**Hand-over after the visit: remote-control wheeled mower**

The customer supplies grounds-care machines by catalogue to councils, orchards and mowing contractors. Their users cut banks and rough grass where a person behind a mower slips. They want a remote-control wheeled rotary mower with a 550 mm cut, so that the operator can stand clear. They would take 1,200 a year.

**Size**
- It must pass a 1,100 mm gate, fit a 1,300 mm trailer bay and work under branches 700 mm up.
- It must turn round in a 2 m lane.
- Their ramps allow 150 kg.

**Work**
- It works steadily on 20 degree slopes and takes 35 degree banks for a few seconds at a time. It must hold itself there with the power off.
- Speed on the level is at least 5 km/h.
- Cutting height runs from 30 to 130 mm, set from the transmitter.
- Heavy grass takes 13 N m at the blade. Any one wheel must give 80 N m for a few seconds.
- The on-board system is 24 V, to suit their chargers, with 1,500 W available while working.
- It must work for four hours without a long stop.

**Safety**
- The blade stops within 3 s of a stop command or a lost radio signal.
- Blade tip speed stays under the 96 m/s limit for mowers.
- Guards reach below the cutting edge all round.

**Surroundings**
- Rain, spray, dust, wet grass and stones.

**Must fit**
- Dealers stock one wheel: 3.50-6, 350 mm over the tread, with four M10 bolts on an 80 mm circle and a 32.5 mm centre hole. We are to use it.

**Price**
- They want to sell at 3,500 euros, which puts our works cost near 2,000 euros.

## Design

**What the bank asks of each wheel**

I budget 130 kg, or 1,275 N. The finished parts come to about 145 kg with fuel and oil, which the check below takes up. On 20 degrees the slope pulls 436 N, and rolling in grass adds about 96 N. At the 175 mm tyre radius that is 93 N m. With the mass centre estimated 340 mm ahead of the rear axle and 260 mm up, the lower pair carries about 70%, or 32 N m a wheel. On 35 degrees the pull is 732 N, and rolling adds about 84 N. If the lower pair does all the work, each wheel gives 71 N m.

**Petrol for the blade, electricity for the wheels**

At 3,200 rpm, 13 N m is 4.4 kW. Half of that for four hours is 8.7 kWh. Lead batteries hold about 34 Wh/kg, so they would weigh about 250 kg. Lithium would be lighter but would take too much of the 2,000 euros.

A bought 196 cc vertical-shaft engine of 4.8 kW therefore turns the blade directly. An A-section belt on 100 and 80 mm pulleys drives a 1,500 W generator at 4,000 rpm. Two 12 V, 12 Ah lead blocks cover the peaks: four motors at rated load draw 76 A, and the generator gives 54 A.

**Turning without steering**

A steered axle on the 805 mm wheelbase, at 35 degrees of lock, runs its outer wheel on a radius of 805 / sin 35 = 1,400 mm. That is too wide for the 2 m lane. Instead the two sides run at different speeds. With a friction of 0.6 on turf, the scrub moment is 0.6 × 1,275 × 0.40 = 306 N m. Across the 830 mm track that asks 32 N m of each wheel. A longer wheelbase would raise it.

**Deck between the axles, box behind**

The deck is 723 mm long with the generator on it. Put ahead of two 350 mm tyres, it would make the mower 1,423 mm long, so it hangs between the axles.

The electrical box stands behind the engine. Above it, the box would have to start at 540 mm to clear the engine at full lift, and its 268 mm height would reach 808 mm. Behind, its top is at 618 mm.

**A gearmotor that clears the deck**

A motor in line with the axle would fill the space from 123 to 227 mm above the ground, where the deck's front corners stand at 158 mm. Offset spur gears raise the motor 57 mm. The deck's corners are also set back, so that they pass the motors as the deck rises.

Each brushed 350 W motor gives 1.11 N m at 3,000 rpm. Gears of 12:68 and 12:76 make 35.9:1. At 95% efficiency that is 38 N m and 84 rpm, or 5.5 km/h. Final gears of 13:75 would give 34 N m, less than the 36 that 20 degrees take at 145 kg. At 45 A for 5 s the wheel gets 90 N m.

The final gear then carries 90 / 0.0475 = 1,895 N on a 14 mm face. That is about 325 MPa at the tooth root with a form factor near 3, so the gears are case-hardened 16MnCr5. The output shaft is 42CrMo4, 20 mm in the hub. A 1 kN wheel load, three times the static share, bends it at the hub's inner end with 35 N m, or 45 MPa. A 6002 and a 6005 bearing carry it. Turning on spikes adds 0.8 × 368 × 0.175 = 52 N m of bending, and the drive 90 N m of torque: 150 MPa together, or 450 with a notch factor of 3, against 750 at yield when quenched and tempered.

Spur gears run backward freely, so each motor has a spring-applied 2.5 N m brake: 90 N m at the wheel.

**Lifting the deck level**

Four 210 mm crank arms carry the deck as a parallelogram. Tie rods join front to rear, and a 22 mm cross tube joins left to right. Two 50 mm actuators on the rails cover cuts of 20 to 150 mm.

The hung mass is about 52 kg. At full height the arms reach 203 mm and the actuators work on a 71 mm lever: 510 × 203 / 71 = 1,460 N, or 730 N each against 1,500 N.

One actuator could only just lift that, and could not hold a snag. If a skirt catches in reverse at the lowest cut, tyres gripping at 0.8, as on firm ground or with spikes, push with 1,177 N at 150 kg. With the weight, that comes to about 6,300 N at the actuators. One screw holds 4,000 N; two take 3,150 N each.

**Blade and guards**

The blade is 4 × 60 mm wear steel. Its tips run at 335 rad/s × 0.275 m = 92 m/s. A steel adapter carries it on two drive pins, with a third pin out of line so that it cannot go on upside down.

Side skirts and a rubber rear flap end 10 mm below the cutting edge. At the front, where tall grass must enter, 18 chains end 3 mm below it.

The set-back front corners would leave about 50 mm open between the last chain and the skirt. On each side a 4 mm steel plate, welded under the deck, runs back from the chains, and a rubber flap bolted behind the corner reaches from it to the skirt. Both end 10 mm below the cutting edge.

**A frame to take the twist**

There is no suspension. On two diagonal wheels the frame sees 638 N × 0.415 m = 265 N m of twist. Two 4 mm S355 side plates, two 25 × 25 × 2 mm rails and 3 mm end plates are welded into one box against it. The stress in it is still to be worked out, at 150 kg.

**Stops, leads and water**

The stop button and the isolator's contact lie in series with every coil. Opening either, or losing the signal, opens the contactor, sets the wheel brakes, brakes the flywheel and earths the ignition.

Each side has one bridge board, with a fuse and a shunt for each motor. Leads leave the box through a grommet and floor glands. Those to the front motors and lamps run under the rails in clips, the front clip keeping the motor's lead off the crank. Leads to the deck hang in loops long enough for the whole lift. The sloping lid has no vents and closes on foam; the side fans draw and blow through spray-shedding filters.

**Making 1,200 a year**

Press tools for large panels would weigh on so few machines, so sheet parts are laser cut and folded, with inside radii of one thickness, or 16 mm in the hard blade. Gear cases and covers come to 4,800 of each a year, which justifies die casting in A380. That asks for draft, rounded corners and one milling set-up for seats and joint face. Gears are hobbed, and shafts, pulleys and the adapter turned. Engine, generator, motors, actuators, wheels and switchgear are bought.

**Assembly and service**

The frame is welded and coated, then takes the electrics, gearmotors, cranks and actuators. The finished deck comes up from below onto four 12 mm pins, and the wheels follow.

A motor comes off from inside by four long screws with its gearbox shut. To tension the belt, the hood comes off, four nuts are eased and one bolt draws the generator back.

**Check against the brief**

- 550 mm cut: met, 2 × 275 mm.
- 1,100 mm gate: met, 922 mm over the tyre lugs and about 950 mm over their moulding whiskers.
- 1,300 mm bay: met, 1,155 mm long. Branches at 700 mm: met, 618 mm at every cut.
- 2 m lane: met by geometry, about 1.5 m. Spikes gripping at 0.8 would raise the 32 N m a wheel to 32 × 0.8 / 0.6 × 150 / 130 = 49, which the motors give for the few seconds of a turn. Turf damage with them is to be tested.
- 150 kg: to be weighed on the first machine, at about 145 kg with fuel and oil, and up to 150 with the spikes below.
- 5 km/h: met, 5.5 km/h.
- 20 degrees steady: not shown. A wheel takes 32 × 145 / 130 = 36 of 38 N m, or 37 at 150 kg with the spikes below, which is too close on estimates. The motors' heat is to be tested, and larger ones fitted if it is too much. At full speed the four motors would then draw 93 × 150 / 130 / 38 × 19 = 54 A, and brakes, lamps and controls about 4 A more, which is above the generator's 54. The controller must therefore be set to slow long climbs to 4 km/h, where the motors draw 54 × 4 / 5.5 = 39 A.
- 35 degrees: torque for 5 s is to be tested, as the 71 N m becomes 82 of 90 at 150 kg with spikes. The brakes hold 90 N m, against 844 × 0.175 / 2 = 74. Holding takes a grip of 0.70, more than the 0.6 taken for turf, so each mower comes with screw-in spikes for the lugs of its stock tyres, within the 5 kg left to 150. Driving up 30 degrees already takes tan 30 + 0.08 for rolling = 0.66, so they must be fitted before it works on banks over 20 degrees; grip with them is to be tested, as is the engine's oil supply.
- 80 N m at a wheel: met for 5 s.
- Cut of 30 to 130 mm: met, 20 to 150 mm.
- 13 N m at the blade: this is the engine's peak, above its steady 12, so it is met only briefly with the generator idle, and missed when the generator is fully loaded. It then takes 1,870 W / 335 rad/s = 5.6 N m and leaves about 6 steadily. Both together take 13 + 5.6 = 18.6 N m, or 6.2 kW: would the buyer accept a larger engine if it passes 150 kg, with the stronger ramps and wheel motors that this takes?
- 24 V and 1,500 W: met as long as the blade takes no more than about 6 N m.
- Four hours: missed on one tank. At about 400 g/kWh the blade's 8.7 kWh burn 4.7 litres, and the shroud has room for about 2. The buyer must say if stops to cool and refuel will do; if not, it needs a larger tank. Fuel use is to be tested.
- Blade stop: a 4 N m flywheel brake alone would take 3.4 s, so the engine has one of 6 N m: 0.04 kg m² × 335 / 6 N m = 2.2 s, without counting drag. That leaves the radio 0.8 s to notice a lost signal; both are to be tested.
- Tip speed: 92 of 96 m/s at 3,200 rpm, but not shown off load, where the governor must hold the engine under 3,330 rpm.
- Guards: reach met, 3 mm below the cutting edge at the chains and 10 mm elsewhere. The front corners must still pass a thrown-object test.
- Weather: to be tested.
- Stock wheel: met, four M10 on 80 mm and a 32 mm pilot in the 32.5 mm hole.
- Cost: not costed; it must be, against 2,000 euros, before release. Brushed motors without encoders, one bridge board a side, lead batteries and untooled sheet parts serve it.

Some weak spots stay open. There is no blade clutch, so the blade turns whenever the engine runs. A recoil cord would bring a person to the mower just as the blade starts, so there is none: a mowing switch on the transmitter starts the engine, which has an automatic choke, and stops it for ramps and paths, where the batteries drive. Flat batteries must be charged before the engine can start. We have to ask the buyer whether both will do or a clutch is needed. The lift has no position feedback, only end switches and a current shunt, so the jam cut-out must be proven. A safe charging current is missed: only the 27.4 V float setting limits it, and 54 A could overheat the batteries. A shunt must let the regulator keep it to the battery maker's limit. The shunt's place in the battery lead, the regulator's input for it and a signal lead to the moving deck have to be worked out. Large sheet parts keep square cut edges, where the coating is thin; they must be rounded first.

**Hot batteries and a small engine**

The model that follows still lacks the spikes, the charging shunt with its lead, and the larger engine. The shunt holds up its release, and so do the frame's stress, the costing and the buyer's answers on the engine, the tank and the clutch.

design.py (build123d, millimetres) builds the pieces and their assembly, and ends with product, the parts list, where each made piece names the folder of its shop programs. Its other words: bodies: what moves as one, the first standing still; joins: how the copies of a body hold; joints: a tree, each at 0 in the pose drawn; loops: pins that close a linkage; couples: gears, screws, belts and cables; rolls: how it runs on the floor; cables: drawn only; order: each copy with the way it comes from, and how far; show: about six seconds of the product at work; along: threaded on before the wire is fixed; yearly: how many are made in a year; spec: the ratings, loads, sizes and flows of such a product; drives: what moves each axis. Part 1 of 4:

FILE: design.py
"""Remote-control four-wheel lawn mower with a 550 mm cut. The lamps face -y; the machine's left is +x."""

import math
from functools import cache

from build123d import *


UP = (Align.CENTER, Align.CENTER, Align.MIN)
DOWN = (Align.CENTER, Align.CENTER, Align.MAX)
SIDES = (1, -1)  # left, right
THIN, PLATE, THICK, REAR_LEVER, LEVER = 2, 3, 4, 6, 8  # sheet thicknesses; each bend's inside radius is one thickness
M4, M5, M6, M8, M10 = 4.5, 5.5, 6.6, 9, 11  # clearance holes
CUT_PLAY, WELD_PLAY = 0.6, 0.4  # of a laser-cut hole on its pin, for the cut, the welding jig and the coat; and on a tube that is welded in
CLINCH = {4: (5.4, 7.9, 2), 5: (6.4, 8.7, 2), 6: (8.7, 11, 4)}  # self-clinching nuts: hole, body, height

# Frame
HALF, FRONT, BACK = 320, -460, 560
INNER = HALF - THICK
RAIL_TOP, RAIL, RAIL_WALL, RAIL_R = 350, 25, 2, 2.5
FRONT_FLANGE, FLANGE_HALF = 33, INNER - RAIL - WELD_PLAY / 2  # the flange lies between the rails, which butt on the plate
POST_Y = 508  # an upright behind each rear gearbox keeps the side plate from bending
CLIP_YS, CLIP_HOLE, CLIP_RISE, CLIP_D = (-120, -320), 6.5, 11, 15  # cable clips under both rails; the front one keeps the leads off the crank
FLOOR_CLIP = (-244, 408)  # and one under the box
SILL, LEG = 108, 115  # lower edges of the side plates and of the end plates' legs
ARCH_Y, ARCH_HALF, ARCH_TOP = 35, 335, 218
FRONT_PORTAL, REAR_PORTAL, PORTAL_HALF, PORTAL_R, LEG_HALF = 212, 195, 247, 50, 308
LAMP_X, LAMP_Z, LAMP_W, LAMP_H, LAMP_R, LAMP_STUD, LAMP_OUTLET = 183, 281, 148, 80, 28, 45, 10
P_CLIP_D, P_CLIP_W, P_CLIP_T, P_CLIP_LINER, P_CLIP_REACH = 5, 12, 0.8, 1.5, 11.5  # a P-clip under one nut of each lamp holds the lead that crosses the front
P_CLIP_RISE, P_CLIP_LEGS = P_CLIP_T + P_CLIP_LINER + P_CLIP_D / 2, 2 * P_CLIP_T + 0.2

# Electrical box
BOX_FRONT, BOX_REAR, BOX_TOP = 383, 490, 618
BOX_FLOOR = RAIL_TOP + THIN
SLOPE = math.hypot(BACK - BOX_REAR, BOX_TOP - RAIL_TOP)
TILT = math.atan2(BACK - BOX_REAR, BOX_TOP - RAIL_TOP)
LID = Plane((0, BACK, RAIL_TOP), x_dir=(-1, 0, 0), z_dir=(0, math.cos(TILT), math.sin(TILT)))
LID_SEAT, LID_MARGIN, LID_SCREW_IN = 32, 5, 21
LID_SEAL, LID_GAP, SIDE_SEAT = 3, 2, 20  # the foam gasket, free and squeezed, and the seats along the side plates
LID_SCREWS = [(x, y) for y in (LID_SCREW_IN, SLOPE - LID_SCREW_IN) for x in (-285, -95, 95, 285)] + [(-s * (INNER - SIDE_SEAT / 2), SLOPE / 2) for s in SIDES]
STOP_AT, POWER_AT, METER_AT = (10, 190), (85, 190), (165, 195)
SOCKET_AT, AERIAL_AT, BUTTON_HOLE = (165, 140), (-265, 215), 22.3
ISOLATOR_AT, ISOLATOR_BODY = (-80, 285), (52, 36)  # in the rear plate, so that no heavy cable hangs on the lid
METER_HOLE = (46, 27)
LOOM_X, LOOM_Z, LOOM_D, GROMMET_HOLE, BLANK_HOLE = 260, 585, 19, 25, 16
OUTLET_XS, OUTLET_Y, GLAND_H = (-268, -222, -176, 222, 268), 525, 30  # glands in the floor
GLAND, GLAND_PLAY = 25, 0.5  # their thread; an XT60 plug passes the bore
FLOOR_OUTLETS = [(x, OUTLET_Y) for x in OUTLET_XS]
FAN_Y, FAN_Z, FAN_PITCH, FAN_DEEP = 458, 462, 71.5, 20
FAN_SIZE, FILTER = 80, 8  # the left fan blows in and the right one out, each through a filter
PANEL_HALF, PANEL_Y, PANEL_TOP, PANEL_LIP = 279, 390, 553, 12
PANEL_FACE, PANEL_FLOOR = PANEL_Y + THIN, BOX_FLOOR + THIN
BATTERY = (151, 98, 95)  # 12 V 12 Ah block
BATTERY_X, BATTERY_Y, POST, POST_H = 75.6, 448, 12, 9
STRAP_W, STRAP_HALF, STRAP_FOOT = 30, 161, 30
PAD, PAD_SQUEEZE, CUSHION_L, CUSHION_Z = 10, 3.2, 50, PANEL_FLOOR + 60  # foam takes up the scatter of the battery cases
PANEL_BOLTS = [(s * 268, y) for s in SIDES for y in (425, 475)]
STRAP_BOLTS = [(s * (STRAP_HALF + 18), BATTERY_Y) for s in SIDES]
BOARD_T, STANDOFF, BOARD_HOLE, BOARD_HOLE_IN = 1.6, 8, 3.2, 5
BRIDGE_BOARD, CONTROL_BOARD = (110, 110), (226, 84)
BRIDGE_AT, CONTROL_AT = [(s * 220, 490) for s in SIDES], (0, 510)
# Sockets, from the middle of their board as seen from behind
BRIDGE_PLUGS = {"plus": (0, -42), "rear brake": (0, -17), "rear motor": (0, -7), "front motor": (0, 6), "front brake": (0, 16), "minus": (0, 34), "control": (0, 48)}
MOTOR_FUSE_X, FUSE_PEG = 20, 2.4  # each motor's fuse holder stands beside its socket, on a peg
CONTROL_PLUGS = {
    **{name: (x, 35) for name, x in (("engine", -96), ("left lamp", -84), ("left lift", -74), ("left bridge", -54), ("receiver", -24), ("stop", -11), ("isolator", 2), ("power", 12), ("charge", 24),
                                     ("right bridge", 54), ("right lift", 74), ("meter", 86), ("right lamp", 96))},
    **{name: (x, -35) for name, x in (("left fan", -96), ("starter", -56), ("supply", 64), ("contactor", 80), ("right fan", 96))},
}
STARTER_RELAY_AT, CONTACTOR_AT = [(s * 225, 384) for s in SIDES]
STARTER_FUSE_AT, FUSE_AT = [(s * 225, 420) for s in SIDES]
EARTH_BAR_AT, CONTROL_FUSE_AT = [(s * 140, 510) for s in SIDES]  # these two stand upright
GEAR_EAR, EARTH_EAR, EARTH_BAR, EARTH_STUDS = 30, 36, (60, 24, 14), (-22.5, -7.5, 7.5, 22.5)
RECEIVER_AT, EQUALISER = (60, 590), (70, 27, 22)
CONTACTOR, FUSE_HOLDER, STUD_X, STUD_L, RECEIVER_H = (46, 42, 48), (46, 24, 18), 13, 12, 14

# Wheel drive: measured outward from the side plate's outer face, the axle at the origin
AXLE_Z, AXLE_YS, MOTOR_RISE = 175, (-385, 420), 57
VOLTS, MOTOR_AMPS = 24, 19
MOTOR_D, MOTOR_L, MOTOR_HOLE, MOTOR_SPIGOT = 101, 70, 106, 22
MOTOR_BOSS, MOTOR_SCREW_L = 11.5, 75  # through-screws from the end cap: the motor comes off with the gearbox shut
PLUG_AT, PLUG_SEAT, PLUG_THREAD, PLUG_H = -47, 49, 20, 14  # the lead's socket lies flush in the can, and passes the side plate
FILL_AT_Z, FILL_THREAD = 47, 10  # each gearbox takes 80 g of NLGI 00 gear grease through a plug in its cover
FAST_MODULE, MOTOR_TEETH, LAY_TEETH = 0.8, 12, 68
SLOW_MODULE, PINION_TEETH, FINAL_TEETH = 1.25, 12, 76
SHIFT, BACKLASH = 0.35, 0.06
FAST_SPAN, SLOW_SPAN = FAST_MODULE * (MOTOR_TEETH + LAY_TEETH) / 2, SLOW_MODULE * (PINION_TEETH + FINAL_TEETH) / 2
LAY_RISE = (SLOW_SPAN**2 - FAST_SPAN**2 + MOTOR_RISE**2) / (2 * MOTOR_RISE)
LAY = (math.sqrt(SLOW_SPAN**2 - LAY_RISE**2), LAY_RISE)
FILL_AT = (-LAY[0], LAY[1])
RATIO = LAY_TEETH / MOTOR_TEETH * FINAL_TEETH / PINION_TEETH
ROOM_R, LOBE_R, CASE_WALL, CASE_FLOOR, FLANGE_D = 51, 31, 3.5, 5, 124
CASE_H, GASKET, COVER_FLOOR, COVER_H, NOSE = 22, 0.5, 38.5, 42, 59
COVER_FACE = CASE_H + GASKET
DRAFT, CORE_DRAFT, PIN_DRAFT, CAST_R, CORE_R = 1.5, 3, 2.5, 1, 0.8
CORED, COVER_TAP, DOWEL_DRILL = 9, 13, 10  # depths from the joint face
MOUNT_BOLTS = [(s * x, y) for x, y in ((61, 4), (28, -54)) for s in SIDES]
COVER_SCREWS = [(s * x, y) for x, y in ((60, 66), (47, -34)) for s in SIDES]
DOWELS, DOWEL_D, DOWEL_L = [(0, 83), (0, -57)], 5, 16
MOTOR_SCREWS = [(s * 20, MOTOR_RISE + v * 35) for v in SIDES for s in SIDES]
B6000, B6002, B6005, SEAL = (10, 26, 8), (15, 32, 9), (25, 47, 12), (25, 40, 7)  # bore, outside, width
SEAT_FLOOR, FLOAT = 3, 0.3
LAY_SEAT, LAY_GEAR_AT, LAY_GEAR_W, PINION_END = 12, 13, 8, 37.5
FINAL_SEAT, FINAL_AT, FINAL_END, FINAL_W, FINAL_HUB, FINAL_COVE = 22, 14, 36.5, 14, 36, 1.5
PRESS, LAY_FIT, BEARING_FIT = 0.025, 0.007, 0.01  # interference of the gears, and of the bearings (k6); these slide into H7 seats
HUB_SEAT, HUB_AT, HUB_END, SHAFT_END = 20, 60, 98, 121
HEAVY_WASHER = 6
GEAR_KEY, HUB_KEY = (6, 6, 20, 3.5), (6, 6, 28, 3.5)  # DIN 6885: width, height, length, depth in the shaft
GEAR_KEY_AT, HUB_KEY_AT = 25.5, 78
HUB_D, HUB_PILOT, HUB_FLANGE_D, HUB_FLANGE_T, WHEEL_PCD = 38, 32, 108, 10, 80
WHEEL_AT, DISC = 95, 2  # one hub serves all four
TYRE_R, CARCASS_R, BEAD_R, BEAD_HALF, RIM_R, LUGS = 175, 166, 76, 32, 90, 12

# Deck lift
PIVOT_Z, PIVOT_YS, PIN = RAIL_TOP - RAIL / 2, (-310, 3), 12
ARM, ARM_DROP = 210, 45  # lower arm: length, and degrees below level
ARM_END = (ARM * math.cos(math.radians(ARM_DROP)), -ARM * math.sin(math.radians(ARM_DROP)))
PUSH, TUBE_AT, TIE_AT = (42, 57), (32, 105), (15, 47)  # from the pivot: actuator pin, cross tube, lever tie
TUBE_D, TUBE_WALL, TUBE_HALF = 22, 2.5, 331
BUSH_OD, BUSH_FLANGE, PLAY = 14, 1, 1
CRANK_X = INNER - RAIL - PLAY - BUSH_FLANGE - LEVER / 2
FORK = 33  # between the crank and the outer lever
ACTUATOR_X = CRANK_X + (LEVER + FORK) / 2
CLEVIS, CLEVIS_SLOT, CLEVIS_L, TIE_D, TIE_THREAD = 16, 32, 48, 8, 30  # DIN 71752 G 8 x 32
TIE_X = CRANK_X - LEVER / 2 - CLEVIS / 2 - 0.1
TIE_L = PIVOT_YS[1] - PIVOT_YS[0] - 2 * (CLEVIS_SLOT + 2)
ANCHOR, ROD_D, STROKE, RETRACTED, EYE = (-72, 383), 20, 50, 182, 8.2
PUSH_AT = (PIVOT_YS[0] + PUSH[0], PIVOT_Z + PUSH[1])
EXTENDED = math.dist(ANCHOR, PUSH_AT)

# Deck
DECK_TOP, DECK_HALF, DECK_FRONT, DECK_REAR = 158, 290, -421, 302
DECK_UNDER = DECK_TOP - THICK
SKIRT_LOW, SKIRT_FRONT, SKIRT_KNEE, LIP_LOW = 45, -406, 88, 123
NOTCH_Y, TONGUE = -358, 245  # its ends are set back to pass the motors as the deck rises
LUG_Z = PIVOT_Z + ARM_END[1]
CHAINS, CHAIN_PITCH, CHAIN_WIRE, LINK_L, LINK_W, CHAIN_LINKS = 18, 27, 4, 19, 14, 4  # the curtain must pass between the motors
STRIP_W, STRIP_HALF, STRIP_Z, CHAIN_ROD, CHAIN_ROD_HALF = 26, 241, 124, 6, 245.5
STRIP_Y = DECK_FRONT + THICK + STRIP_W / 2
CHAIN_ROD_RISE = THIN + CHAIN_ROD / 2  # the rod lies on the strip, and the chains end 3 below the cutting edge
CHAIN_ROD_Z, CHAIN_ROD_PIN, CHAIN_ROD_HOLE = STRIP_Z + CHAIN_ROD_RISE, STRIP_HALF + 1.7, 1.6
REAR_LIP_LOW, FLAP_T, FLAP_TOP, FLAP_BOLT_Z, FLAP_CLAMP = 88, 6, 144, 106, 22  # a rubber flap shuts the rear from skirt to skirt, to 10 below the cutting edge
FLAP_HALF, FLAP_BOLT_XS = DECK_HALF - THICK - 1, [k * 128 for k in range(-2, 3)]
CORNER_X, CORNER_W, CORNER_BOLT_Z, CORNER_PITCH, CORNER_CLAMP = 265.5, 39, 112, 24, (24, 46)  # a rubber flap shuts each front corner, from a plate beside the chains to the skirt
CORNER_FACE, CORNER_PLATE = NOTCH_Y - THICK, (-390, -350)  # the inner face of the set-back corner, and the plate's ends
HOOD_HALF, HOOD_FRONT, HOOD_REAR, HOOD_TOP, HOOD_FOOT = 143, 98, 268, 391, 26
HOOD_BOLTS = [(s * (HOOD_HALF + 15), y) for s in SIDES for y in (120, 246)]
HOOD_OUTLET, HOOD_CLIP = (238, 350), (190, 345)  # on its right and its left side
TRAY_HALF, TRAY_FRONT, TRAY_REAR, TRAY_LOW, TRAY_FLANGE = 74, -135, 272, 97, 26
TRAY_BOLTS = [(s * (TRAY_HALF + 15), y) for s in SIDES for y in (62, 232)]

# Engine, generator and blade
ENGINE_Y, CRANK_D, CRANK_END, CRANK_KEY = -64, 25, 78, (8, 7, 50, 4)
ENGINE_BOLTS = [(203 / 2 * math.cos(math.radians(a)), 203 / 2 * math.sin(math.radians(a))) for a in (90, 210, 330)]
GRILLE_R, GRILLE_TOP, COWL_FOOT = 93, 286, 205
GENERATOR_Y, GENERATOR_D, GENERATOR_H, GENERATOR_SHAFT, GENERATOR_KEY = 184, 140, 118, 17, (5, 5, 16, 3)
GENERATOR_BOLTS, GENERATOR_FOOT = [(s * 60, v * 60) for s in SIDES for v in SIDES], 14  # carriage bolts in the deck's slots, nuts on top
SLACKEN, TIGHTEN = 14, 10  # the generator slides forward to take the belt, and back to tension it
DRAW_LUG_Y, DRAW_RISE, DRAW_BOSS, DRAW_DEEP, DRAW_BOLT = 283, 15, 74, 28, 45  # a bolt behind the hood draws it back
GENERATOR_FAN, GENERATOR_COWL, GENERATOR_LEAD = 18, (70, 148), (-20, -79, 52)  # the fan's height; the cowl's foot and top; the terminal box
BRAKE_LEAD = (60, 102, 121)  # the solenoid of the engine's flywheel brake
REGULATOR_AT, REGULATOR_EAR, REGULATOR_H, REGULATOR_POSTS = (-118, 183), 62, 50, 40
STARTER_AT, STARTER_R = (98, 48), 29
BELT_Z, BELT_W, BELT_H, BELT_PITCH, BELT_FLANK = 134, 13, 8, 3.3, 17  # section A in ISO 4183 grooves of 34 degrees
ENGINE_PULLEY, GENERATOR_PULLEY, PULLEY_W = 100, 80, 20  # pitch diameters
CUT, BLADE_Z, BLADE_W, SAIL_L, SAIL_RISE, EDGE_L, EDGE_ANGLE = 550, 55, 60, 110, 25, 110, 30
ADAPTER_D, ADAPTER_FLANGE, DRIVE_PIN, DRIVE_PIN_X, DRIVE_PIN_FIT = 40, 72, 8, 27, 0.02
INDEX_PIN, INDEX_ANGLE = 6, 60  # a third pin, out of line, keeps the blade from seating upside down
ADAPTER_L = BELT_Z - PULLEY_W / 2 - BLADE_Z - THICK
CRANK_KEY_AT, GENERATOR_KEY_AT = BELT_Z - 18, BELT_Z + 0.5
TRANSMITTER_Y = 163


def polar(r, degrees):
    return r * math.cos(math.radians(degrees)), r * math.sin(math.radians(degrees))


def band(*circles):
    """The outline drawn taut round circles (x, y, r), listed anticlockwise; a negative r is a hollow corner."""
    runs = []
    for (x0, y0, r0), (x1, y1, r1) in zip(circles, circles[1:] + circles[:1]):
        a = math.atan2(y1 - y0, x1 - x0) - math.acos((r0 - r1) / math.hypot(x1 - x0, y1 - y0))
        c, s = math.cos(a), math.sin(a)
        runs.append(((x0 + r0 * c, y0 + r0 * s), (x1 + r1 * c, y1 + r1 * s), (-s, c)))
    with BuildSketch() as sketch:
        with BuildLine():
            for (start, end, way), following in zip(runs, runs[1:] + runs[:1]):
                Line(start, end)
                TangentArc(end, following[0], tangent=way)
        make_face()
    return sketch.sketch


def rounded(*corners):
    """A polygon of corners (x, y) or (x, y, radius)."""
    with BuildSketch() as sketch:
        with BuildLine():
            Polyline(*[c[:2] for c in corners], close=True)
        make_face()
        for x, y, r in [c for c in corners if len(c) == 3]:
            fillet(sketch.vertices().sort_by_distance((x, y, 0))[0], r)
    return sketch.sketch


def folded(t, *outside):
    """The section of a sheet of thickness t that lies to the left of a line of corners."""
    points = [Vector(p) for p in outside]
    ways = [(b - a).normalized() for a, b in zip(points, points[1:])]
    lefts = [Vector(-w.Y, w.X) for w in ways]
    near, far = [tuple(outside[0])], [tuple(points[0] + lefts[0] * t)[:2]]
    for p, u, v, m, n in zip(points[1:], ways, ways[1:], lefts, lefts[1:]):
        to_left = u.cross(v).Z > 0
        q = p + (m + n) * (t / (1 + m.dot(n)))
        near.append((p.X, p.Y, 2 * t if to_left else t))
        far.append((q.X, q.Y, t if to_left else 2 * t))
    return rounded(*near, tuple(outside[-1]), tuple(points[-1] + lefts[-1] * t)[:2], *far[::-1])


def turned(*corners):
    """A half section (radius, height), to be revolved about z."""
    return Plane.XZ * rounded(*corners)


def teeth(module, count, shift):
    """An involute spur gear of 20 degrees, with a tooth on +x."""
    pitch, angle = module * count / 2, math.radians(20)
    base, root, tip = pitch * math.cos(angle), pitch + module * (shift - 1.25), pitch + module * (shift + 1)
    width = module * (math.pi / 2 + 2 * shift * math.tan(angle)) - BACKLASH

    def half(r):
        roll = math.acos(min(base / r, 1))
        return math.degrees(width / 2 / pitch + math.tan(angle) - angle - math.tan(roll) + roll)

    radii = [root + (tip - root) * k / 4 for k in range(5)]
    rise, fall = [polar(r, -half(r)) for r in radii], [polar(r, half(r)) for r in radii[::-1]]
    with BuildLine() as tooth:
        for flank in (rise, fall):
            Spline(*flank) if count < 20 else ThreePointArc(*flank[::2])
        Line(rise[-1], fall[0])
        Line(fall[-1], polar(root, 360 / count - half(root)))
    return Face(Wire([place * edge for place in PolarLocations(0, count).local_locations for edge in tooth.edges()]))


def keyway_reach(bore, key):
    return bore / 2 + key[1] - key[3] + 0.3


def keyway(bore, key):
    """The section of a hub's DIN 6885 keyway, toward +x."""
    reach = keyway_reach(bore, key)
    return rounded((0, -key[0] / 2), (reach, -key[0] / 2), (reach, key[0] / 2), (0, key[0] / 2))


def key_seat(d, z):
    """The plane on a shaft's +x side from which a keyway is sunk."""
    return Plane((d / 2, 0, z), x_dir=(0, 0, 1), z_dir=(1, 0, 0))


def on_lid(u):
    """The y and z of a place u up the slope of the box."""
    return BACK - u * math.sin(TILT), RAIL_TOP + u * math.cos(TILT)


def board_holes(size):
    """At the corners; the long board has four more, between its sockets."""
    x, y = size[0] / 2 - BOARD_HOLE_IN, size[1] / 2 - BOARD_HOLE_IN
    return [(s * x, v * y) for s in SIDES for v in SIDES] + ([(s * x / 3, v * y) for s in SIDES for v in SIDES] if size == CONTROL_BOARD else [])


BOARD_POSTS = [(at[0] - x, at[1] + y) for at, size in zip((*BRIDGE_AT, CONTROL_AT), (BRIDGE_BOARD, BRIDGE_BOARD, CONTROL_BOARD)) for x, y in board_holes(size)]
GEAR_SCREWS = [*[(x + s * GEAR_EAR, z) for x, z in (CONTACTOR_AT, STARTER_RELAY_AT, FUSE_AT, STARTER_FUSE_AT) for s in SIDES],
               *[(x, z + s * ear) for (x, z), ear in ((CONTROL_FUSE_AT, GEAR_EAR), (EARTH_BAR_AT, EARTH_EAR)) for s in SIDES]]
INDEX_AT = polar(DRIVE_PIN_X, INDEX_ANGLE)
FAN_SCREWS = [(FAN_Y + s * FAN_PITCH / 2, FAN_Z + v * FAN_PITCH / 2) for s in SIDES for v in SIDES]
REGULATOR_BOLTS = [(REGULATOR_AT[0], REGULATOR_AT[1] + s * REGULATOR_EAR) for s in SIDES]
CHAIN_XS = [(k - (CHAINS - 1) / 2) * CHAIN_PITCH for k in range(CHAINS)]
WHEEL_BOLTS = [polar(WHEEL_PCD / 2, 45 + 90 * k) for k in range(4)]


# ---------------------------------------------------------------- frame and electrical box


def make_side_plate():
    outline = rounded((FRONT, SILL, 3), (BACK, SILL, 3), (BACK, RAIL_TOP, 6), (BOX_REAR, BOX_TOP, 4), (BOX_FRONT, BOX_TOP, 4), (BOX_FRONT, RAIL_TOP, 3), (FRONT, RAIL_TOP, 6))
    with BuildPart() as plate:
        with BuildSketch(Plane.YZ):
            add(outline)
            with BuildLine():
                arch = ThreePointArc((ARCH_Y - ARCH_HALF, SILL), (ARCH_Y, ARCH_TOP), (ARCH_Y + ARCH_HALF, SILL))
                Line(arch @ 1, arch @ 0)
            make_face(mode=Mode.SUBTRACT)
            with Locations(*[(y, AXLE_Z) for y in AXLE_YS]):
                with Locations((0, MOTOR_RISE)):
                    Circle(MOTOR_HOLE / 2, mode=Mode.SUBTRACT)
                with Locations(*MOUNT_BOLTS):
                    Circle(M8 / 2, mode=Mode.SUBTRACT)
            with Locations(*[(y, PIVOT_Z) for y in PIVOT_YS]):
                Circle((PIN + CUT_PLAY) / 2, mode=Mode.SUBTRACT)
            with Locations(*FAN_SCREWS):
                Circle(M4 / 2, mode=Mode.SUBTRACT)
            with Locations((FAN_Y, FAN_Z)), PolarLocations(0, 12):  # the round vent
                add(band((18, 0, 2.2), (34, 0, 4.5)), mode=Mode.SUBTRACT)
        extrude(amount=THICK / 2, both=True)
    return plate.part


RAIL_FROM, RAIL_TO = FRONT + PLATE, BACK - PLATE - 0.2


def square_tube():
    with BuildSketch() as section:
        RectangleRounded(RAIL, RAIL, RAIL_R)
        RectangleRounded(RAIL - 2 * RAIL_WALL, RAIL - 2 * RAIL_WALL, RAIL_R - RAIL_WALL, mode=Mode.SUBTRACT)
    return section.sketch


def make_rear_post():
    with BuildPart() as post:
        extrude(square_tube(), RAIL_TOP - RAIL - LEG)
    return post.part


def make_rail():
    with BuildPart() as rail:
        extrude(Plane.XZ.offset(-RAIL_TO) * square_tube(), RAIL_TO - RAIL_FROM)
        with Locations(*[(0, y, 0) for y in CLIP_YS]):
            Cylinder(CLIP_HOLE / 2, RAIL, align=DOWN, mode=Mode.SUBTRACT)
        with Locations(*[(0, y, 0) for y in PIVOT_YS]):
            Cylinder((PIN + 0.2) / 2, RAIL, rotation=(0, 90, 0), mode=Mode.SUBTRACT)
    return rail.part


def portal(top):
    """The arch in the lower edge of both end plates."""
    return Plane.XZ * rounded((-LEG_HALF, LEG), (LEG_HALF, LEG), (PORTAL_HALF, top, PORTAL_R), (-PORTAL_HALF, top, PORTAL_R))


def make_front_plate():
    with BuildPart() as plate:
        extrude(Plane.YZ * folded(PLATE, (FRONT_FLANGE, RAIL_TOP), (0, RAIL_TOP), (0, LEG)), FLANGE_HALF, both=True)
        with BuildSketch(Plane.XZ):  # the ends stay flat and close the rails
            with Locations((FLANGE_HALF, LEG)):
                Rectangle(INNER - FLANGE_HALF, RAIL_TOP - RAIL_WALL - LEG, align=Align.MIN)
            with Locations((FLANGE_HALF + PLATE / 2, RAIL_TOP)):  # bend relief, filled by the weld
                SlotOverall(6 * PLATE, PLATE, rotation=90, mode=Mode.SUBTRACT)
            mirror(about=Plane.YZ)
        extrude(amount=-PLATE)
        extrude(portal(FRONT_PORTAL), 2 * PLATE, both=True, mode=Mode.SUBTRACT)
        with BuildSketch(Plane.XZ):
            with Locations(*[(s * LAMP_X, LAMP_Z) for s in SIDES]):
                Circle(LAMP_OUTLET / 2)
                with GridLocations(2 * LAMP_STUD, 0, 2, 1):
                    Circle(M5 / 2)
        extrude(amount=-PLATE, mode=Mode.SUBTRACT)
    return plate.part


def make_rear_plate():
    with BuildPart() as plate:
        extrude(Plane.YZ * folded(PLATE, (BACK, LEG), (BACK, RAIL_TOP), on_lid(LID_SEAT)), INNER, both=True)
        extrude(portal(REAR_PORTAL), BACK, dir=(0, 1, 0), mode=Mode.SUBTRACT)
        with BuildSketch(LID):
            with Locations(*LID_SCREWS[:4]):
                Circle(CLINCH[5][0] / 2)
        extrude(amount=-PLATE, mode=Mode.SUBTRACT)
        with BuildSketch(Plane.XZ.offset(-BACK)):
            with Locations(ISOLATOR_AT):
                Circle(BUTTON_HOLE / 2)
        extrude(amount=PLATE, mode=Mode.SUBTRACT)
    return plate.part


def make_box_shell():
    section = folded(THIN, on_lid(SLOPE - LID_SEAT), (BOX_REAR, BOX_TOP), (BOX_FRONT, BOX_TOP), (BOX_FRONT, RAIL_TOP), (BACK - THICK, RAIL_TOP))
    with BuildPart() as shell:
        extrude(Plane.YZ * section, INNER, both=True)
        with BuildSketch(Plane.XZ.offset(-BOX_FRONT)):
            with Locations((LOOM_X, LOOM_Z)):
                Circle(GROMMET_HOLE / 2)
            with Locations((-LOOM_X, LOOM_Z)):
                Circle(BLANK_HOLE / 2)
        extrude(amount=-THIN, mode=Mode.SUBTRACT)
        with BuildSketch(Plane.XY.offset(RAIL_TOP)):
            with Locations(*FLOOR_OUTLETS):
                Circle((GLAND + GLAND_PLAY) / 2)
            with Locations(FLOOR_CLIP):
                Circle(CLIP_HOLE / 2)
            with Locations(*PANEL_BOLTS, *STRAP_BOLTS):
                Circle(M6 / 2)
        extrude(amount=THIN, mode=Mode.SUBTRACT)
        with BuildSketch(LID):
            with Locations(*LID_SCREWS[4:8]):
                Circle(CLINCH[5][0] / 2)
        extrude(amount=-THIN, mode=Mode.SUBTRACT)
    return shell.part


def make_lid_seat():
    with BuildPart() as seat:
        with BuildSketch():
            Rectangle(SIDE_SEAT, SLOPE - 2 * LID_SEAT - WELD_PLAY)
            Circle(CLINCH[5][0] / 2, mode=Mode.SUBTRACT)
        extrude(amount=PLATE)
    return seat.part


def lid_outline():
    with BuildSketch() as outline:
        with Locations((0, SLOPE / 2)):
            RectangleRounded(2 * HALF, SLOPE - 2 * LID_MARGIN, 5)
        with Locations(*LID_SCREWS):
            Circle(M5 / 2, mode=Mode.SUBTRACT)
    return outline.sketch


def make_lid():  # it has no vents, for it faces the rain
    with BuildPart() as lid:
        with BuildSketch():
            add(lid_outline())
            for at, d in ((STOP_AT, BUTTON_HOLE), (POWER_AT, BUTTON_HOLE), (SOCKET_AT, 16.3), (AERIAL_AT, 6.5)):
                with Locations(at):
                    Circle(d / 2, mode=Mode.SUBTRACT)
            with Locations(METER_AT):
                RectangleRounded(*METER_HOLE, 1, mode=Mode.SUBTRACT)
        extrude(amount=THIN)
    return lid.part


def make_lid_gasket():
    with BuildPart() as gasket:
        with BuildSketch():
            add(lid_outline())
            with Locations((0, SLOPE / 2)):
                RectangleRounded(2 * (INNER - SIDE_SEAT), SLOPE - 2 * LID_SEAT, 5, mode=Mode.SUBTRACT)
        extrude(amount=LID_SEAL)
    return gasket.part


def make_electrics_panel():
    rear = BATTERY_Y + BATTERY[1] / 2 + 2 * THIN
    section = folded(THIN, (PANEL_Y, PANEL_TOP), (PANEL_Y, BOX_FLOOR), (rear, BOX_FLOOR), (rear, BOX_FLOOR + PANEL_LIP))
    with BuildPart() as panel:
        extrude(Plane.YZ * section, PANEL_HALF, both=True)
        with BuildSketch(Plane.XZ.offset(-PANEL_Y)):
            with Locations(*BOARD_POSTS):
                Circle(4.2 / 2)
            with Locations(*GEAR_SCREWS):
                Circle(CLINCH[4][0] / 2)
        extrude(amount=-THIN, mode=Mode.SUBTRACT)
        with BuildSketch(Plane.XY.offset(BOX_FLOOR)):
            with Locations(*PANEL_BOLTS):
                Circle(CLINCH[6][0] / 2)
            with Locations(*STRAP_BOLTS):
                Circle(M6 / 2)
            with Locations(FLOOR_CLIP):
                Circle(CLIP_HOLE)
        extrude(amount=THIN, mode=Mode.SUBTRACT)
    return panel.part


def hat(t, half, height, foot):
    """The section of a channel that stands on two outward feet."""
    return Plane.XZ * folded(t, (half + foot, t), (half, t), (half, height), (-half, height), (-half, t), (-half - foot, t))


STRAP_H = BATTERY[2] + PAD - PAD_SQUEEZE + PLATE


def make_battery_strap():
    with BuildPart() as strap:
        extrude(hat(PLATE, STRAP_HALF, STRAP_H, STRAP_FOOT), STRAP_W / 2, both=True)
        with Locations(*[(x, 0) for x, _ in STRAP_BOLTS]):
            Cylinder(CLINCH[6][0] / 2, PLATE, align=UP, mode=Mode.SUBTRACT)
    return strap.part


def board(size, pegs=()):
    with BuildPart() as laminate:
        with BuildSketch():
            Rectangle(*size)
            with Locations(*board_holes(size)):
                Circle(BOARD_HOLE / 2, mode=Mode.SUBTRACT)
            for peg in pegs:
                with Locations(peg):
                    Circle(FUSE_PEG / 2, mode=Mode.SUBTRACT)
        extrude(amount=BOARD_T)
    return laminate.part


def make_bridge_board():
    return board(BRIDGE_BOARD, [(MOTOR_FUSE_X, BRIDGE_PLUGS[f"{end} motor"][1]) for end in ("front", "rear")])


def make_control_board():
    return board(CONTROL_BOARD)


# ---------------------------------------------------------------- wheel drive


def gear_room(grow=0):
    return band((0, 0, ROOM_R + grow), (*LAY, LOBE_R + grow), (-LAY[0], LAY[1], LOBE_R + grow))


def gearbox_outline(feet, grow=0):
    """The joint face's outside, with the bosses of screws and dowels, and of the mounting bolts if it has feet."""
    with BuildSketch() as outline:
        add(gear_room(CASE_WALL + grow))
        with Locations(*COVER_SCREWS, *DOWELS):
            Circle(6 + grow)
        if feet:
            with Locations(*MOUNT_BOLTS):
                Circle(7.5 + grow)
        bosses = COVER_SCREWS + DOWELS + MOUNT_BOLTS * feet
        fillet([v for v in outline.vertices() if any(math.dist((v.X, v.Y), p) < 8 + grow for p in bosses) and is_corner(outline.sketch, v)], 3 - grow)
    return outline.sketch


def is_corner(sketch, vertex):
    ways = [e.tangent_at(Vector(vertex)) for e in sketch.edges() if e.distance_to(vertex) < 1e-6]
    return len(ways) == 2 and abs(ways[0].dot(ways[1])) < 0.999


def drafted(r, height, degrees):
    """The radii of a boss or core that narrows over its height."""
    return r, r - height * math.tan(math.radians(degrees)), height


def room(face, depth):
    """What the core leaves for the gears, from the joint face inward."""
    with BuildPart() as core:
        extrude(Plane((0, 0, face), x_dir=(math.copysign(1, depth), 0, 0), z_dir=(0, 0, depth)) * gear_room(), abs(depth), taper=CORE_DRAFT)
        fillet(core.faces().sort_by(Axis.Z)[-1 if depth > 0 else 0].edges(), CAST_R)
    return core.part


def boss(r, height):
    """A round boss with its foot blended into the floor at z = 0."""
    with BuildPart() as solid:
        revolve(turned((0, -1), (r + 2 * CAST_R, -1), (r + 2 * CAST_R, 0), (r, 0, CAST_R), (drafted(r, height, CORE_DRAFT)[1], height), (0, height)))
    return solid.part


def core_pin(d, start, end):
    with BuildPart() as pin:
        revolve(turned((0, start), (d / 2, start), (drafted(d / 2, abs(end - start), PIN_DRAFT)[1], end, CORE_R), (0, end)))
    return pin.part


def seat_core(d, mouth, floor, stock):
    """A bearing's seat as cast; the middle of its floor is sunk to clear the inner ring."""
    way = math.copysign(1, floor - mouth)
    ledge, sunk = floor - way * stock, floor + way * 0.8
    with BuildPart() as core:
        revolve(turned((0, mouth), (d / 2 - 0.4, mouth), (d / 2 - 0.9, ledge, CORE_R), (d / 2 - 3, ledge), (d / 2 - 3.2, sunk, CORE_R), (0, sunk)))
    return core.part


@cache
def gear_case_casting(stock=0):
    """The case as it leaves the die; stock stands on the joint face and in the seats."""
    with BuildPart() as case:
        extrude(gearbox_outline(True, CASE_H * math.tan(math.radians(DRAFT))), CASE_H + stock, taper=DRAFT)
        with Locations((0, MOTOR_RISE)):
            Cone(*drafted(FLANGE_D / 2, CASE_FLOOR, CORE_DRAFT), align=UP, rotation=(0, 0, -90))
        ledge = case.faces().filter_by(Axis.Z).sort_by(Axis.Z)[1]
        fillet(ledge.edges().sort_by(SortBy.LENGTH)[:-1], CORE_R)
        add(room(CASE_H + stock, CASE_FLOOR - CASE_H - stock), mode=Mode.SUBTRACT)
        for at, (_, seat, width) in (((0, 0), B6002), (LAY, B6000)):
            with Locations((*at, CASE_FLOOR)):
                add(boss(seat / 2 + 4, SEAT_FLOOR + width - CASE_FLOOR))
            with Locations(at):
                add(seat_core(seat, SEAT_FLOOR + width, SEAT_FLOOR, stock), mode=Mode.SUBTRACT)
        with Locations(*[(*p, CASE_FLOOR) for p in MOTOR_SCREWS]):
            add(boss(5.5, MOTOR_BOSS - CASE_FLOOR))
        with Locations(*MOTOR_SCREWS):
            add(core_pin(3.9, 0, CORED), mode=Mode.SUBTRACT)
        with Locations((0, MOTOR_RISE)):
            Cone(MOTOR_SPIGOT / 2 - 0.7, MOTOR_SPIGOT / 2 - 0.4, CASE_FLOOR, align=UP, mode=Mode.SUBTRACT)
        for points, d in ((MOUNT_BOLTS, 6.4), (COVER_SCREWS, 3.9), (DOWELS, 4.4)):  # each boss is cored from both faces
            with Locations(*points):
                add([core_pin(d, 0, CASE_H - CORED - 2), core_pin(d, CASE_H + stock, CASE_H - CORED)], mode=Mode.SUBTRACT)
    return case.part


def blind_hole(d, depth):
    """Below z = 0, with the point of a 140 degree drill."""
    with BuildPart() as hole:
        revolve(turned((0, 0), (d / 2, 0), (d / 2, -depth), (0, -depth - d / 2 * math.tan(math.radians(20)))))
    return hole.part


def make_gear_case():
    with BuildPart() as case:
        add(gear_case_casting())
        for at, (_, seat, width) in (((0, 0), B6002), (LAY, B6000)):
            with Locations((*at, SEAT_FLOOR)):
                Cylinder(seat / 2, width, align=UP, mode=Mode.SUBTRACT)
            with Locations((*at, SEAT_FLOOR + width)):
                Cone(seat / 2 - 0.1, seat / 2 + 0.4, 0.5, align=DOWN, mode=Mode.SUBTRACT)
        with Locations((0, MOTOR_RISE)):
            Cylinder(MOTOR_SPIGOT / 2, CASE_FLOOR, align=UP, mode=Mode.SUBTRACT)
        with Locations(*MOTOR_SCREWS):
            Cylinder(5 / 2, MOTOR_BOSS, align=UP, mode=Mode.SUBTRACT)  # M5
        with Locations(*MOUNT_BOLTS):
            Cylinder(8 / 2, CASE_H, align=UP, mode=Mode.SUBTRACT)  # M8
        with Locations(*[(*p, CASE_H) for p in COVER_SCREWS]):
            Cylinder(4.2 / 2, CASE_H, align=DOWN, mode=Mode.SUBTRACT)
            Cylinder(5 / 2, COVER_TAP, align=DOWN, mode=Mode.SUBTRACT)  # M5
        with Locations(*[(*p, CASE_H) for p in DOWELS]):
            add(blind_hole(DOWEL_D, DOWEL_DRILL), mode=Mode.SUBTRACT)
    return case.part


@cache
def gear_cover_casting(stock=0):
    face = Plane.XY.offset(COVER_FACE - stock)
    big, small = COVER_FLOOR + B6005[2], COVER_FLOOR + B6000[2]
    with BuildPart() as cover:
        extrude(face * gearbox_outline(False), COVER_H - COVER_FACE + stock, taper=DRAFT)
        add(room(COVER_FACE - stock, COVER_FLOOR - COVER_FACE + stock), mode=Mode.SUBTRACT)
        revolve(turned((0, COVER_H - 1), (31, COVER_H - 1), (31, COVER_H), (28.5, COVER_H, CAST_R), (27.5, big + 3.5, 1.5), (24.5, big + 3.5, CAST_R), (24, NOSE, 1), (0, NOSE)))
        with Locations((*LAY, COVER_H)):
            add(boss(B6000[1] / 2 + 4, small + 3.5 - COVER_H))
        with Locations((*FILL_AT, COVER_H)):
            add(boss(FILL_THREAD / 2 + 4, FILL_AT_Z - COVER_H))
        with Locations(FILL_AT):
            add(core_pin(FILL_THREAD - 1.6, FILL_AT_Z, COVER_FLOOR + 2), mode=Mode.SUBTRACT)
        for points, d in ((COVER_SCREWS, 5), (DOWELS, 4.4)):
            with Locations(*points):
                add([core_pin(d, COVER_FACE - stock, COVER_FACE + CORED), core_pin(d, COVER_H, COVER_FACE + CORED + 4)], mode=Mode.SUBTRACT)
        revolve(turned((0, COVER_FLOOR), (B6005[1] / 2 - 0.4, COVER_FLOOR), (B6005[1] / 2 - 0.95, big - stock, CORE_R), (SEAL[1] / 2 - 0.4, big - stock), (SEAL[1] / 2 - 0.9, NOSE), (0, NOSE)), mode=Mode.SUBTRACT)
        with Locations(LAY):
            add(seat_core(B6000[1], COVER_FLOOR, small, stock), mode=Mode.SUBTRACT)
    return cover.part


def make_gear_cover():
    with BuildPart() as cover:
        add(gear_cover_casting())
        for at, (_, seat, width) in (((0, 0), B6005), (LAY, B6000)):
            with Locations((*at, COVER_FLOOR)):
                Cylinder(seat / 2, width, align=UP, mode=Mode.SUBTRACT)
                Cone(seat / 2 + 0.4, seat / 2 - 0.1, 0.5, align=UP, mode=Mode.SUBTRACT)
        Cylinder(SEAL[1] / 2, NOSE, align=UP, mode=Mode.SUBTRACT)
        with Locations(FILL_AT):
            Cylinder(FILL_THREAD / 2, FILL_AT_Z, align=UP, mode=Mode.SUBTRACT)  # M10 x 1
        with Locations(*COVER_SCREWS):
            Cylinder(M5 / 2, COVER_H, align=UP, mode=Mode.SUBTRACT)
        with Locations(*[Location((*p, COVER_FACE), (180, 0, 0)) for p in DOWELS]):
            add(blind_hole(DOWEL_D + 0.03, DOWEL_DRILL), mode=Mode.SUBTRACT)
    return cover.part


def make_gasket():
    with BuildPart() as gasket:
        with BuildSketch():
            add(gearbox_outline(False))
            add(gear_room(), mode=Mode.SUBTRACT)
            with Locations(*COVER_SCREWS, *DOWELS):
                Circle(M5 / 2, mode=Mode.SUBTRACT)
        extrude(amount=GASKET)
    return gasket.part


def make_motor_gasket():
    with BuildPart() as gasket:
        with BuildSketch():
            Circle(MOTOR_D / 2)
            Circle((MOTOR_SPIGOT + 1) / 2, mode=Mode.SUBTRACT)
            with Locations(*[(x, y - MOTOR_RISE) for x, y in MOTOR_SCREWS]):
                Circle(M5 / 2, mode=Mode.SUBTRACT)
        extrude(amount=GASKET)
    return gasket.part


PINION_AT, PINION_D = LAY_GEAR_AT + LAY_GEAR_W, SLOW_MODULE * (PINION_TEETH + 2 + 2 * SHIFT)
# Steps of the two shafts: diameter, from, to
LAY_STEPS = [(B6000[0] + LAY_FIT, SEAT_FLOOR, SEAT_FLOOR + B6000[2]), (LAY_SEAT + PRESS, SEAT_FLOOR + B6000[2], PINION_AT), (PINION_D, PINION_AT, PINION_END),
             (12, PINION_END, COVER_FLOOR - FLOAT), (B6000[0] + LAY_FIT, COVER_FLOOR - FLOAT, COVER_FLOOR + B6000[2])]
OUTPUT_STEPS = [(B6002[0] + BEARING_FIT, SEAT_FLOOR, SEAT_FLOOR + B6002[2]), (19, SEAT_FLOOR + B6002[2], FINAL_AT), (FINAL_SEAT + PRESS, FINAL_AT, FINAL_END), (30, FINAL_END, COVER_FLOOR - FLOAT),
                (B6005[0] + BEARING_FIT, COVER_FLOOR - FLOAT, HUB_AT), (HUB_SEAT - 0.03, HUB_AT, HUB_END - 4), (12, HUB_END - 4, SHAFT_END)]


def stepped(steps, lead=0.4):
    """The corners (radius, height) of a stepped shaft, with a lead-in on each step that stands over its neighbour."""
    sizes = [0, *(d for d, _, _ in steps), 0]
    corners = []
    for (d, start, end), before, after in zip(steps, sizes, sizes[2:]):
        corners += [(d / 2 - lead, start), (d / 2, start + lead)] if d > before else [(d / 2, start)]
        corners += [(d / 2, end - lead), (d / 2 - lead, end)] if d > after else [(d / 2, end)]
    return [(0, steps[0][1]), *corners, (0, steps[-1][2])]


def make_lay_shaft():
    with BuildPart() as shaft:
        revolve(turned(*stepped(LAY_STEPS)))
        with BuildSketch(Plane.XY.offset(PINION_AT)):
            Circle(PINION_D)
            add(teeth(SLOW_MODULE, PINION_TEETH, SHIFT), mode=Mode.SUBTRACT)
        extrude(amount=PINION_END - PINION_AT, mode=Mode.SUBTRACT)
    return shaft.part


def make_lay_gear():
    with BuildPart() as gear:
        extrude(teeth(FAST_MODULE, LAY_TEETH, -SHIFT), LAY_GEAR_W)
        Cylinder(LAY_SEAT / 2, LAY_GEAR_W, align=UP, mode=Mode.SUBTRACT)
        chamfer(gear.edges().filter_by(GeomType.CIRCLE).filter_by(lambda e: e.is_closed), 0.4)
    return gear.part


def make_final_gear():
    length = FINAL_END - FINAL_AT
    with BuildPart() as gear:
        extrude(Plane.XY.offset(length - FINAL_W) * teeth(SLOW_MODULE, FINAL_TEETH, -SHIFT), FINAL_W)
        Cylinder(FINAL_HUB / 2, length, align=UP)
        fillet(gear.edges().filter_by(GeomType.CIRCLE).filter_by(lambda e: e.is_closed).sort_by(Axis.Z)[-1], FINAL_COVE)
        Cylinder(FINAL_SEAT / 2, length, align=UP, mode=Mode.SUBTRACT)
        chamfer(gear.edges().filter_by(GeomType.CIRCLE).filter_by(lambda e: e.is_closed and e.radius < FINAL_SEAT * 0.6), 0.5)
        extrude(keyway(FINAL_SEAT, GEAR_KEY), length, dir=(0, 0, 1), mode=Mode.SUBTRACT)
    return gear.part


OUTPUT_KEYS = [(FINAL_SEAT, GEAR_KEY_AT, GEAR_KEY), (HUB_SEAT, HUB_KEY_AT, HUB_KEY)]


def make_output_shaft():  # the end is threaded M12
    with BuildPart() as shaft:
        revolve(turned(*stepped(OUTPUT_STEPS)))
        for d, z, (width, _, length, depth) in OUTPUT_KEYS:
            with BuildSketch(key_seat(d, z)):
                SlotOverall(length, width)
            extrude(amount=depth, both=True, mode=Mode.SUBTRACT)
    return shaft.part


HUB_FLANGE_AT = WHEEL_AT - DISC - HUB_FLANGE_T
HUB_STEPS = [(HUB_D, HUB_AT, HUB_FLANGE_AT), (HUB_PILOT, HUB_FLANGE_AT, HUB_END)]


def make_hub_sleeve():
    with BuildPart() as sleeve:
        revolve(turned(*stepped(HUB_STEPS)))
        Cylinder(HUB_SEAT / 2, HUB_END, align=UP, mode=Mode.SUBTRACT)
        chamfer(sleeve.edges().filter_by(GeomType.CIRCLE).filter_by(lambda e: e.radius < HUB_SEAT * 0.6), 0.5)
        extrude(keyway(HUB_SEAT, HUB_KEY), HUB_END, dir=(0, 0, 1), mode=Mode.SUBTRACT)
    return sleeve.part


def make_hub_flange():
    with BuildPart() as flange:
        with BuildSketch():
            Circle(HUB_FLANGE_D / 2)
            Circle((HUB_PILOT + 0.3) / 2, mode=Mode.SUBTRACT)
            with Locations(*WHEEL_BOLTS):
                Circle(10 / 2, mode=Mode.SUBTRACT)  # M10
        extrude(amount=HUB_FLANGE_T)
    return flange.part


# ---------------------------------------------------------------- deck lift


def lever(outline, holes, t=LEVER):
    """A flat lever across x, with holes (y, z, diameter)."""
    with BuildPart() as plate:
        with BuildSketch(Plane.YZ):
            add(outline)
            for y, z, d in holes:
                with Locations((y, z)):
                    Circle(d / 2, mode=Mode.SUBTRACT)
        extrude(amount=t / 2, both=True)
    return plate.part


def make_front_crank():
    outline = band((0, 0, 20), (*ARM_END, 15), (42, 4, -16), (*PUSH, 14), (*TUBE_AT, 18))
    return lever(outline, [(0, 0, BUSH_OD), (*ARM_END, BUSH_OD), (*PUSH, 8 + CUT_PLAY), (*TUBE_AT, TUBE_D + WELD_PLAY)])


def make_rear_crank():
    outline = band((0, 0, 17), (*ARM_END, 15), (40, 2, -14), (*PUSH, 10), (-14, 48, -28))
    return lever(outline, [(0, 0, BUSH_OD), (*ARM_END, BUSH_OD), (*PUSH, 8 + CUT_PLAY)], REAR_LEVER)


def make_outer_lever():
    return lever(band((*TIE_AT, 8), (*PUSH, 14), (*TUBE_AT, 18)), [(*PUSH, 8 + CUT_PLAY), (*TUBE_AT, TUBE_D + WELD_PLAY)])


def make_lever_tie():
    with BuildPart() as tie:
        Box(FORK, 14, THICK)
    return tie.part


def make_cross_tube():
    with BuildPart() as tube:
        with BuildSketch(Plane.YZ):
            Circle(TUBE_D / 2)
            Circle(TUBE_D / 2 - TUBE_WALL, mode=Mode.SUBTRACT)
        extrude(amount=TUBE_HALF, both=True)
    return tube.part


def make_tie_rod():  # both ends are threaded M8
    with BuildPart() as rod:
        revolve(turned(*stepped([(TIE_D, 0, TIE_L)], 0.8)))
    return rod.part


def lug(height, base, r, hole, t):
    """A lug that stands on its base; the pin is at the origin."""
    return lever(band((-base / 2 + 1, 1 - height, 1), (base / 2 - 1, 1 - height, 1), (0, 0, r)), [(0, 0, hole)], t)


def make_actuator_lug():
    return lug(ANCHOR[1] - RAIL_TOP, 30, 11, 8 + CUT_PLAY, THICK)

def make_deck_lug():
    return lug(LUG_Z - DECK_TOP, 54, 16, PIN + CUT_PLAY, LEVER)


def make_draw_lug():
    return lug(DRAW_RISE, 34, 12, M8, REAR_LEVER)


# ---------------------------------------------------------------- deck


def make_deck():
    bend = 2 * THICK
    channel = folded(THICK, (DECK_HALF, SKIRT_LOW), (DECK_HALF, DECK_TOP), (-DECK_HALF, DECK_TOP), (-DECK_HALF, SKIRT_LOW))
    side_view = rounded((SKIRT_FRONT, SKIRT_LOW), (DECK_REAR - bend, SKIRT_LOW), (DECK_REAR - bend, DECK_TOP), (NOTCH_Y, DECK_TOP), (NOTCH_Y, DECK_TOP - bend - THICK), (SKIRT_FRONT, SKIRT_KNEE))
    corner, flat = folded(THICK, (0, DECK_TOP), (NOTCH_Y - bend, DECK_TOP), (NOTCH_Y - bend, SKIRT_KNEE)), DECK_HALF - bend - THICK
    with BuildPart() as deck:
        extrude(Plane.XZ * channel, -DECK_FRONT, both=True)
        extrude(Plane.YZ * side_view, DECK_HALF, both=True, mode=Mode.INTERSECT)
        extrude(Plane.YZ * folded(THICK, (NOTCH_Y, DECK_TOP), (DECK_FRONT, DECK_TOP), (DECK_FRONT, LIP_LOW)), TONGUE, both=True)
        for s in SIDES:
            extrude(Plane.YZ.offset(s * flat) * corner, flat - TONGUE - THICK, dir=(-s, 0, 0))
        extrude(Plane.YZ * folded(THICK, (DECK_REAR, REAR_LIP_LOW), (DECK_REAR, DECK_TOP), (0, DECK_TOP)), flat, both=True)
        with BuildSketch(Plane.XY.offset(DECK_UNDER)):
            with Locations((0, ENGINE_Y)):
                Circle(30)
                with Locations(*ENGINE_BOLTS):
                    Circle(M8 / 2)
            with Locations((0, GENERATOR_Y + (TIGHTEN - SLACKEN) / 2)):
                SlotCenterToCenter(SLACKEN + TIGHTEN, 36, rotation=90)
                with Locations(*GENERATOR_BOLTS):
                    SlotCenterToCenter(SLACKEN + TIGHTEN, M8, rotation=90)
            with Locations(*HOOD_BOLTS, *TRAY_BOLTS, *REGULATOR_BOLTS):
                Circle(CLINCH[6][0] / 2)
        extrude(amount=THICK, mode=Mode.SUBTRACT)
        with BuildSketch(Plane.XZ.offset(-DECK_REAR)):
            with Locations(*[(x, FLAP_BOLT_Z) for x in FLAP_BOLT_XS]):
                Circle(M6 / 2)
        extrude(amount=THICK, mode=Mode.SUBTRACT)
        with BuildSketch(Plane.XZ.offset(-CORNER_FACE)):
            with Locations((0, CORNER_BOLT_Z)), GridLocations(2 * CORNER_X, CORNER_PITCH, 2, 2):
                Circle(M6 / 2)
        extrude(amount=THICK, mode=Mode.SUBTRACT)
    return deck.part


def make_chain_strip():  # its ends are turned up, with a window that keeps the chains' rod down
    ear, window = CHAIN_ROD_RISE + 9, CHAIN_ROD + CUT_PLAY
    with BuildPart() as strip:
        extrude(Plane.XZ * folded(THIN, (-STRIP_HALF, ear), (-STRIP_HALF, 0), (STRIP_HALF, 0), (STRIP_HALF, ear)), STRIP_W / 2, both=True)
        with BuildSketch():
            with Locations(*[(x, 0) for x in CHAIN_XS]):
                SlotOverall(LINK_W + 2, CHAIN_WIRE + 0.8, rotation=90)
        extrude(amount=THIN, mode=Mode.SUBTRACT)
        for s in SIDES:
            with BuildSketch(Plane.YZ.offset(s * STRIP_HALF)):
                SlotCenterToCenter(2 * CHAIN_ROD_RISE, window, rotation=90)
            extrude(amount=-s * 3 * THIN, mode=Mode.SUBTRACT)
    return strip.part


def make_rear_flap():  # its bolts lie on y = 0
    with BuildPart() as flap:
        with BuildSketch():
            with Locations((0, (FLAP_TOP + SKIRT_LOW) / 2 - FLAP_BOLT_Z)):
                RectangleRounded(2 * FLAP_HALF, FLAP_TOP - SKIRT_LOW, 3)
            with Locations(*[(x, 0) for x in FLAP_BOLT_XS]):
                Circle(M6 / 2, mode=Mode.SUBTRACT)
        extrude(amount=FLAP_T)
    return flap.part


def make_flap_clamp():
    with BuildPart() as clamp:
        with BuildSketch():
            RectangleRounded(2 * FLAP_HALF - FLAP_CLAMP, FLAP_CLAMP, 3)
            with Locations(*[(x, 0) for x in FLAP_BOLT_XS]):
                Circle(CLINCH[6][0] / 2, mode=Mode.SUBTRACT)
        extrude(amount=PLATE)
    return clamp.part


def make_corner_plate():  # it stands along the machine, under the edge of the deck's tongue
    front, rear = CORNER_PLATE
    with BuildPart() as plate:
        extrude(Plane.YZ * rounded((front, SKIRT_LOW, 8), (rear, SKIRT_LOW, 8), (rear, DECK_UNDER), (front, DECK_UNDER)), THICK / 2, both=True)
    return plate.part


def make_corner_flap():  # the origin lies midway between its bolts
    with BuildPart() as flap:
        with BuildSketch():
            with Locations((0, (FLAP_TOP + SKIRT_LOW) / 2 - CORNER_BOLT_Z)):
                RectangleRounded(CORNER_W, FLAP_TOP - SKIRT_LOW, 3)
            with GridLocations(0, CORNER_PITCH, 1, 2):
                Circle(M6 / 2, mode=Mode.SUBTRACT)
        extrude(amount=FLAP_T)
    return flap.part


def make_corner_clamp():
    with BuildPart() as clamp:
        with BuildSketch():
            RectangleRounded(*CORNER_CLAMP, 3)
            with GridLocations(0, CORNER_PITCH, 1, 2):
                Circle(CLINCH[6][0] / 2, mode=Mode.SUBTRACT)
        extrude(amount=PLATE)
    return clamp.part


def make_chain_rod():
    with BuildPart() as rod:
        Cylinder(CHAIN_ROD / 2, 2 * CHAIN_ROD_HALF, rotation=(0, 90, 0))
        with GridLocations(2 * CHAIN_ROD_PIN, 0, 2, 1):
            Cylinder(CHAIN_ROD_HOLE / 2, CHAIN_ROD, mode=Mode.SUBTRACT)
    return rod.part


HOOD_H, HOOD_Y = HOOD_TOP - DECK_TOP, (HOOD_FRONT + HOOD_REAR) / 2


def make_generator_hood():
    """Open toward the engine: the generator's cooling air leaves there, under the tank."""
    with BuildPart() as hood:
        extrude(hat(THIN, HOOD_HALF, HOOD_H, HOOD_FOOT), (HOOD_REAR - HOOD_FRONT) / 2, both=True)
        with BuildSketch(Plane.YZ):
            with Locations((0, 138)), GridLocations(18, 0, 7, 1):
                SlotOverall(62, 6, rotation=90)
        extrude(amount=HOOD_HALF, both=True, mode=Mode.SUBTRACT)
        with BuildSketch(Plane.YZ):
            with Locations((HOOD_OUTLET[0] - HOOD_Y, HOOD_OUTLET[1] - DECK_TOP)):
                Circle((GLAND + GLAND_PLAY) / 2)
        extrude(amount=-HOOD_HALF, mode=Mode.SUBTRACT)
        with Locations(Plane.YZ), Locations((HOOD_CLIP[0] - HOOD_Y, HOOD_CLIP[1] - DECK_TOP)):
            Cylinder(CLIP_HOLE / 2, HOOD_HALF, align=UP, mode=Mode.SUBTRACT)
        with Locations(*[(x, y - HOOD_Y) for x, y in HOOD_BOLTS]):
            Cylinder(M6 / 2, THIN, align=UP, mode=Mode.SUBTRACT)
    return hood.part


def make_hood_end():  # the rear wall, with the cooling air's inlet and a notch for the draw bolt
    half, top = HOOD_HALF - THIN - 0.2, HOOD_H - THIN - 0.2
    with BuildPart() as end:
        with BuildSketch(Plane.XZ):
            add(rounded((-half, 3, 2), (half, 3, 2), (half, top, 2), (-half, top, 2)))
            RectangleRounded(40, 4 * DRAW_RISE + 8, 5, mode=Mode.SUBTRACT)
            with Locations((0, 180)), GridLocations(14, 0, 17, 1):
                SlotOverall(70, 7, rotation=90, mode=Mode.SUBTRACT)
        extrude(amount=THIN / 2, both=True)
    return end.part


def make_belt_tray():
    depth, bend = DECK_UNDER - TRAY_LOW, 2 * THIN
    section = folded(THIN, (-TRAY_HALF - TRAY_FLANGE, -THIN), (-TRAY_HALF, -THIN), (-TRAY_HALF, -depth), (TRAY_HALF, -depth), (TRAY_HALF, -THIN), (TRAY_HALF + TRAY_FLANGE, -THIN))
    with BuildPart() as tray:
        extrude(Plane.XZ.offset(-TRAY_FRONT - bend) * section, TRAY_REAR - TRAY_FRONT - 2 * bend, dir=(0, 1, 0))
        ends = folded(THIN, (TRAY_FRONT, -THICK), (TRAY_FRONT, -depth), (TRAY_REAR, -depth), (TRAY_REAR, -THICK))
        extrude(Plane.YZ * ends, TRAY_HALF - bend - THIN, both=True)
        with Locations((0, TRAY_FRONT, -bend - 6)):  # the flanges stop short of the engine's bolts
            Box(2 * (TRAY_HALF + TRAY_FLANGE), 2 * (ENGINE_Y - TRAY_FRONT - 25), depth, align=UP, mode=Mode.SUBTRACT)
        with Locations((0, ENGINE_Y, -depth)):
            Cylinder(ADAPTER_D / 2 + 2, THIN, align=UP, mode=Mode.SUBTRACT)
        with Locations(*TRAY_BOLTS):
            Cylinder(M6 / 2, THIN, align=DOWN, mode=Mode.SUBTRACT)
    return tray.part


GROOVE_DEPTH = 12


def groove_half(depth):
    """Half the width of a pulley's groove, so far below its rim."""
    return BELT_W / 2 - depth * math.tan(math.radians(BELT_FLANK))


def pulley(pitch_d, bore, key):
    rim, half = pitch_d / 2 + BELT_PITCH, PULLEY_W / 2
    side = [(bore / 2, half - 0.5), (bore / 2 + 0.5, half), (rim - 0.5, half), (rim, half - 0.5), (rim, groove_half(0)), (rim - GROOVE_DEPTH, groove_half(GROOVE_DEPTH))]
    with BuildPart() as wheel:
        revolve(turned(*side, *[(r, -z) for r, z in side[::-1]]))
        extrude(keyway(bore, key), half, both=True, mode=Mode.SUBTRACT)
    return wheel.part


def make_engine_pulley():
    return pulley(ENGINE_PULLEY, CRANK_D, CRANK_KEY)
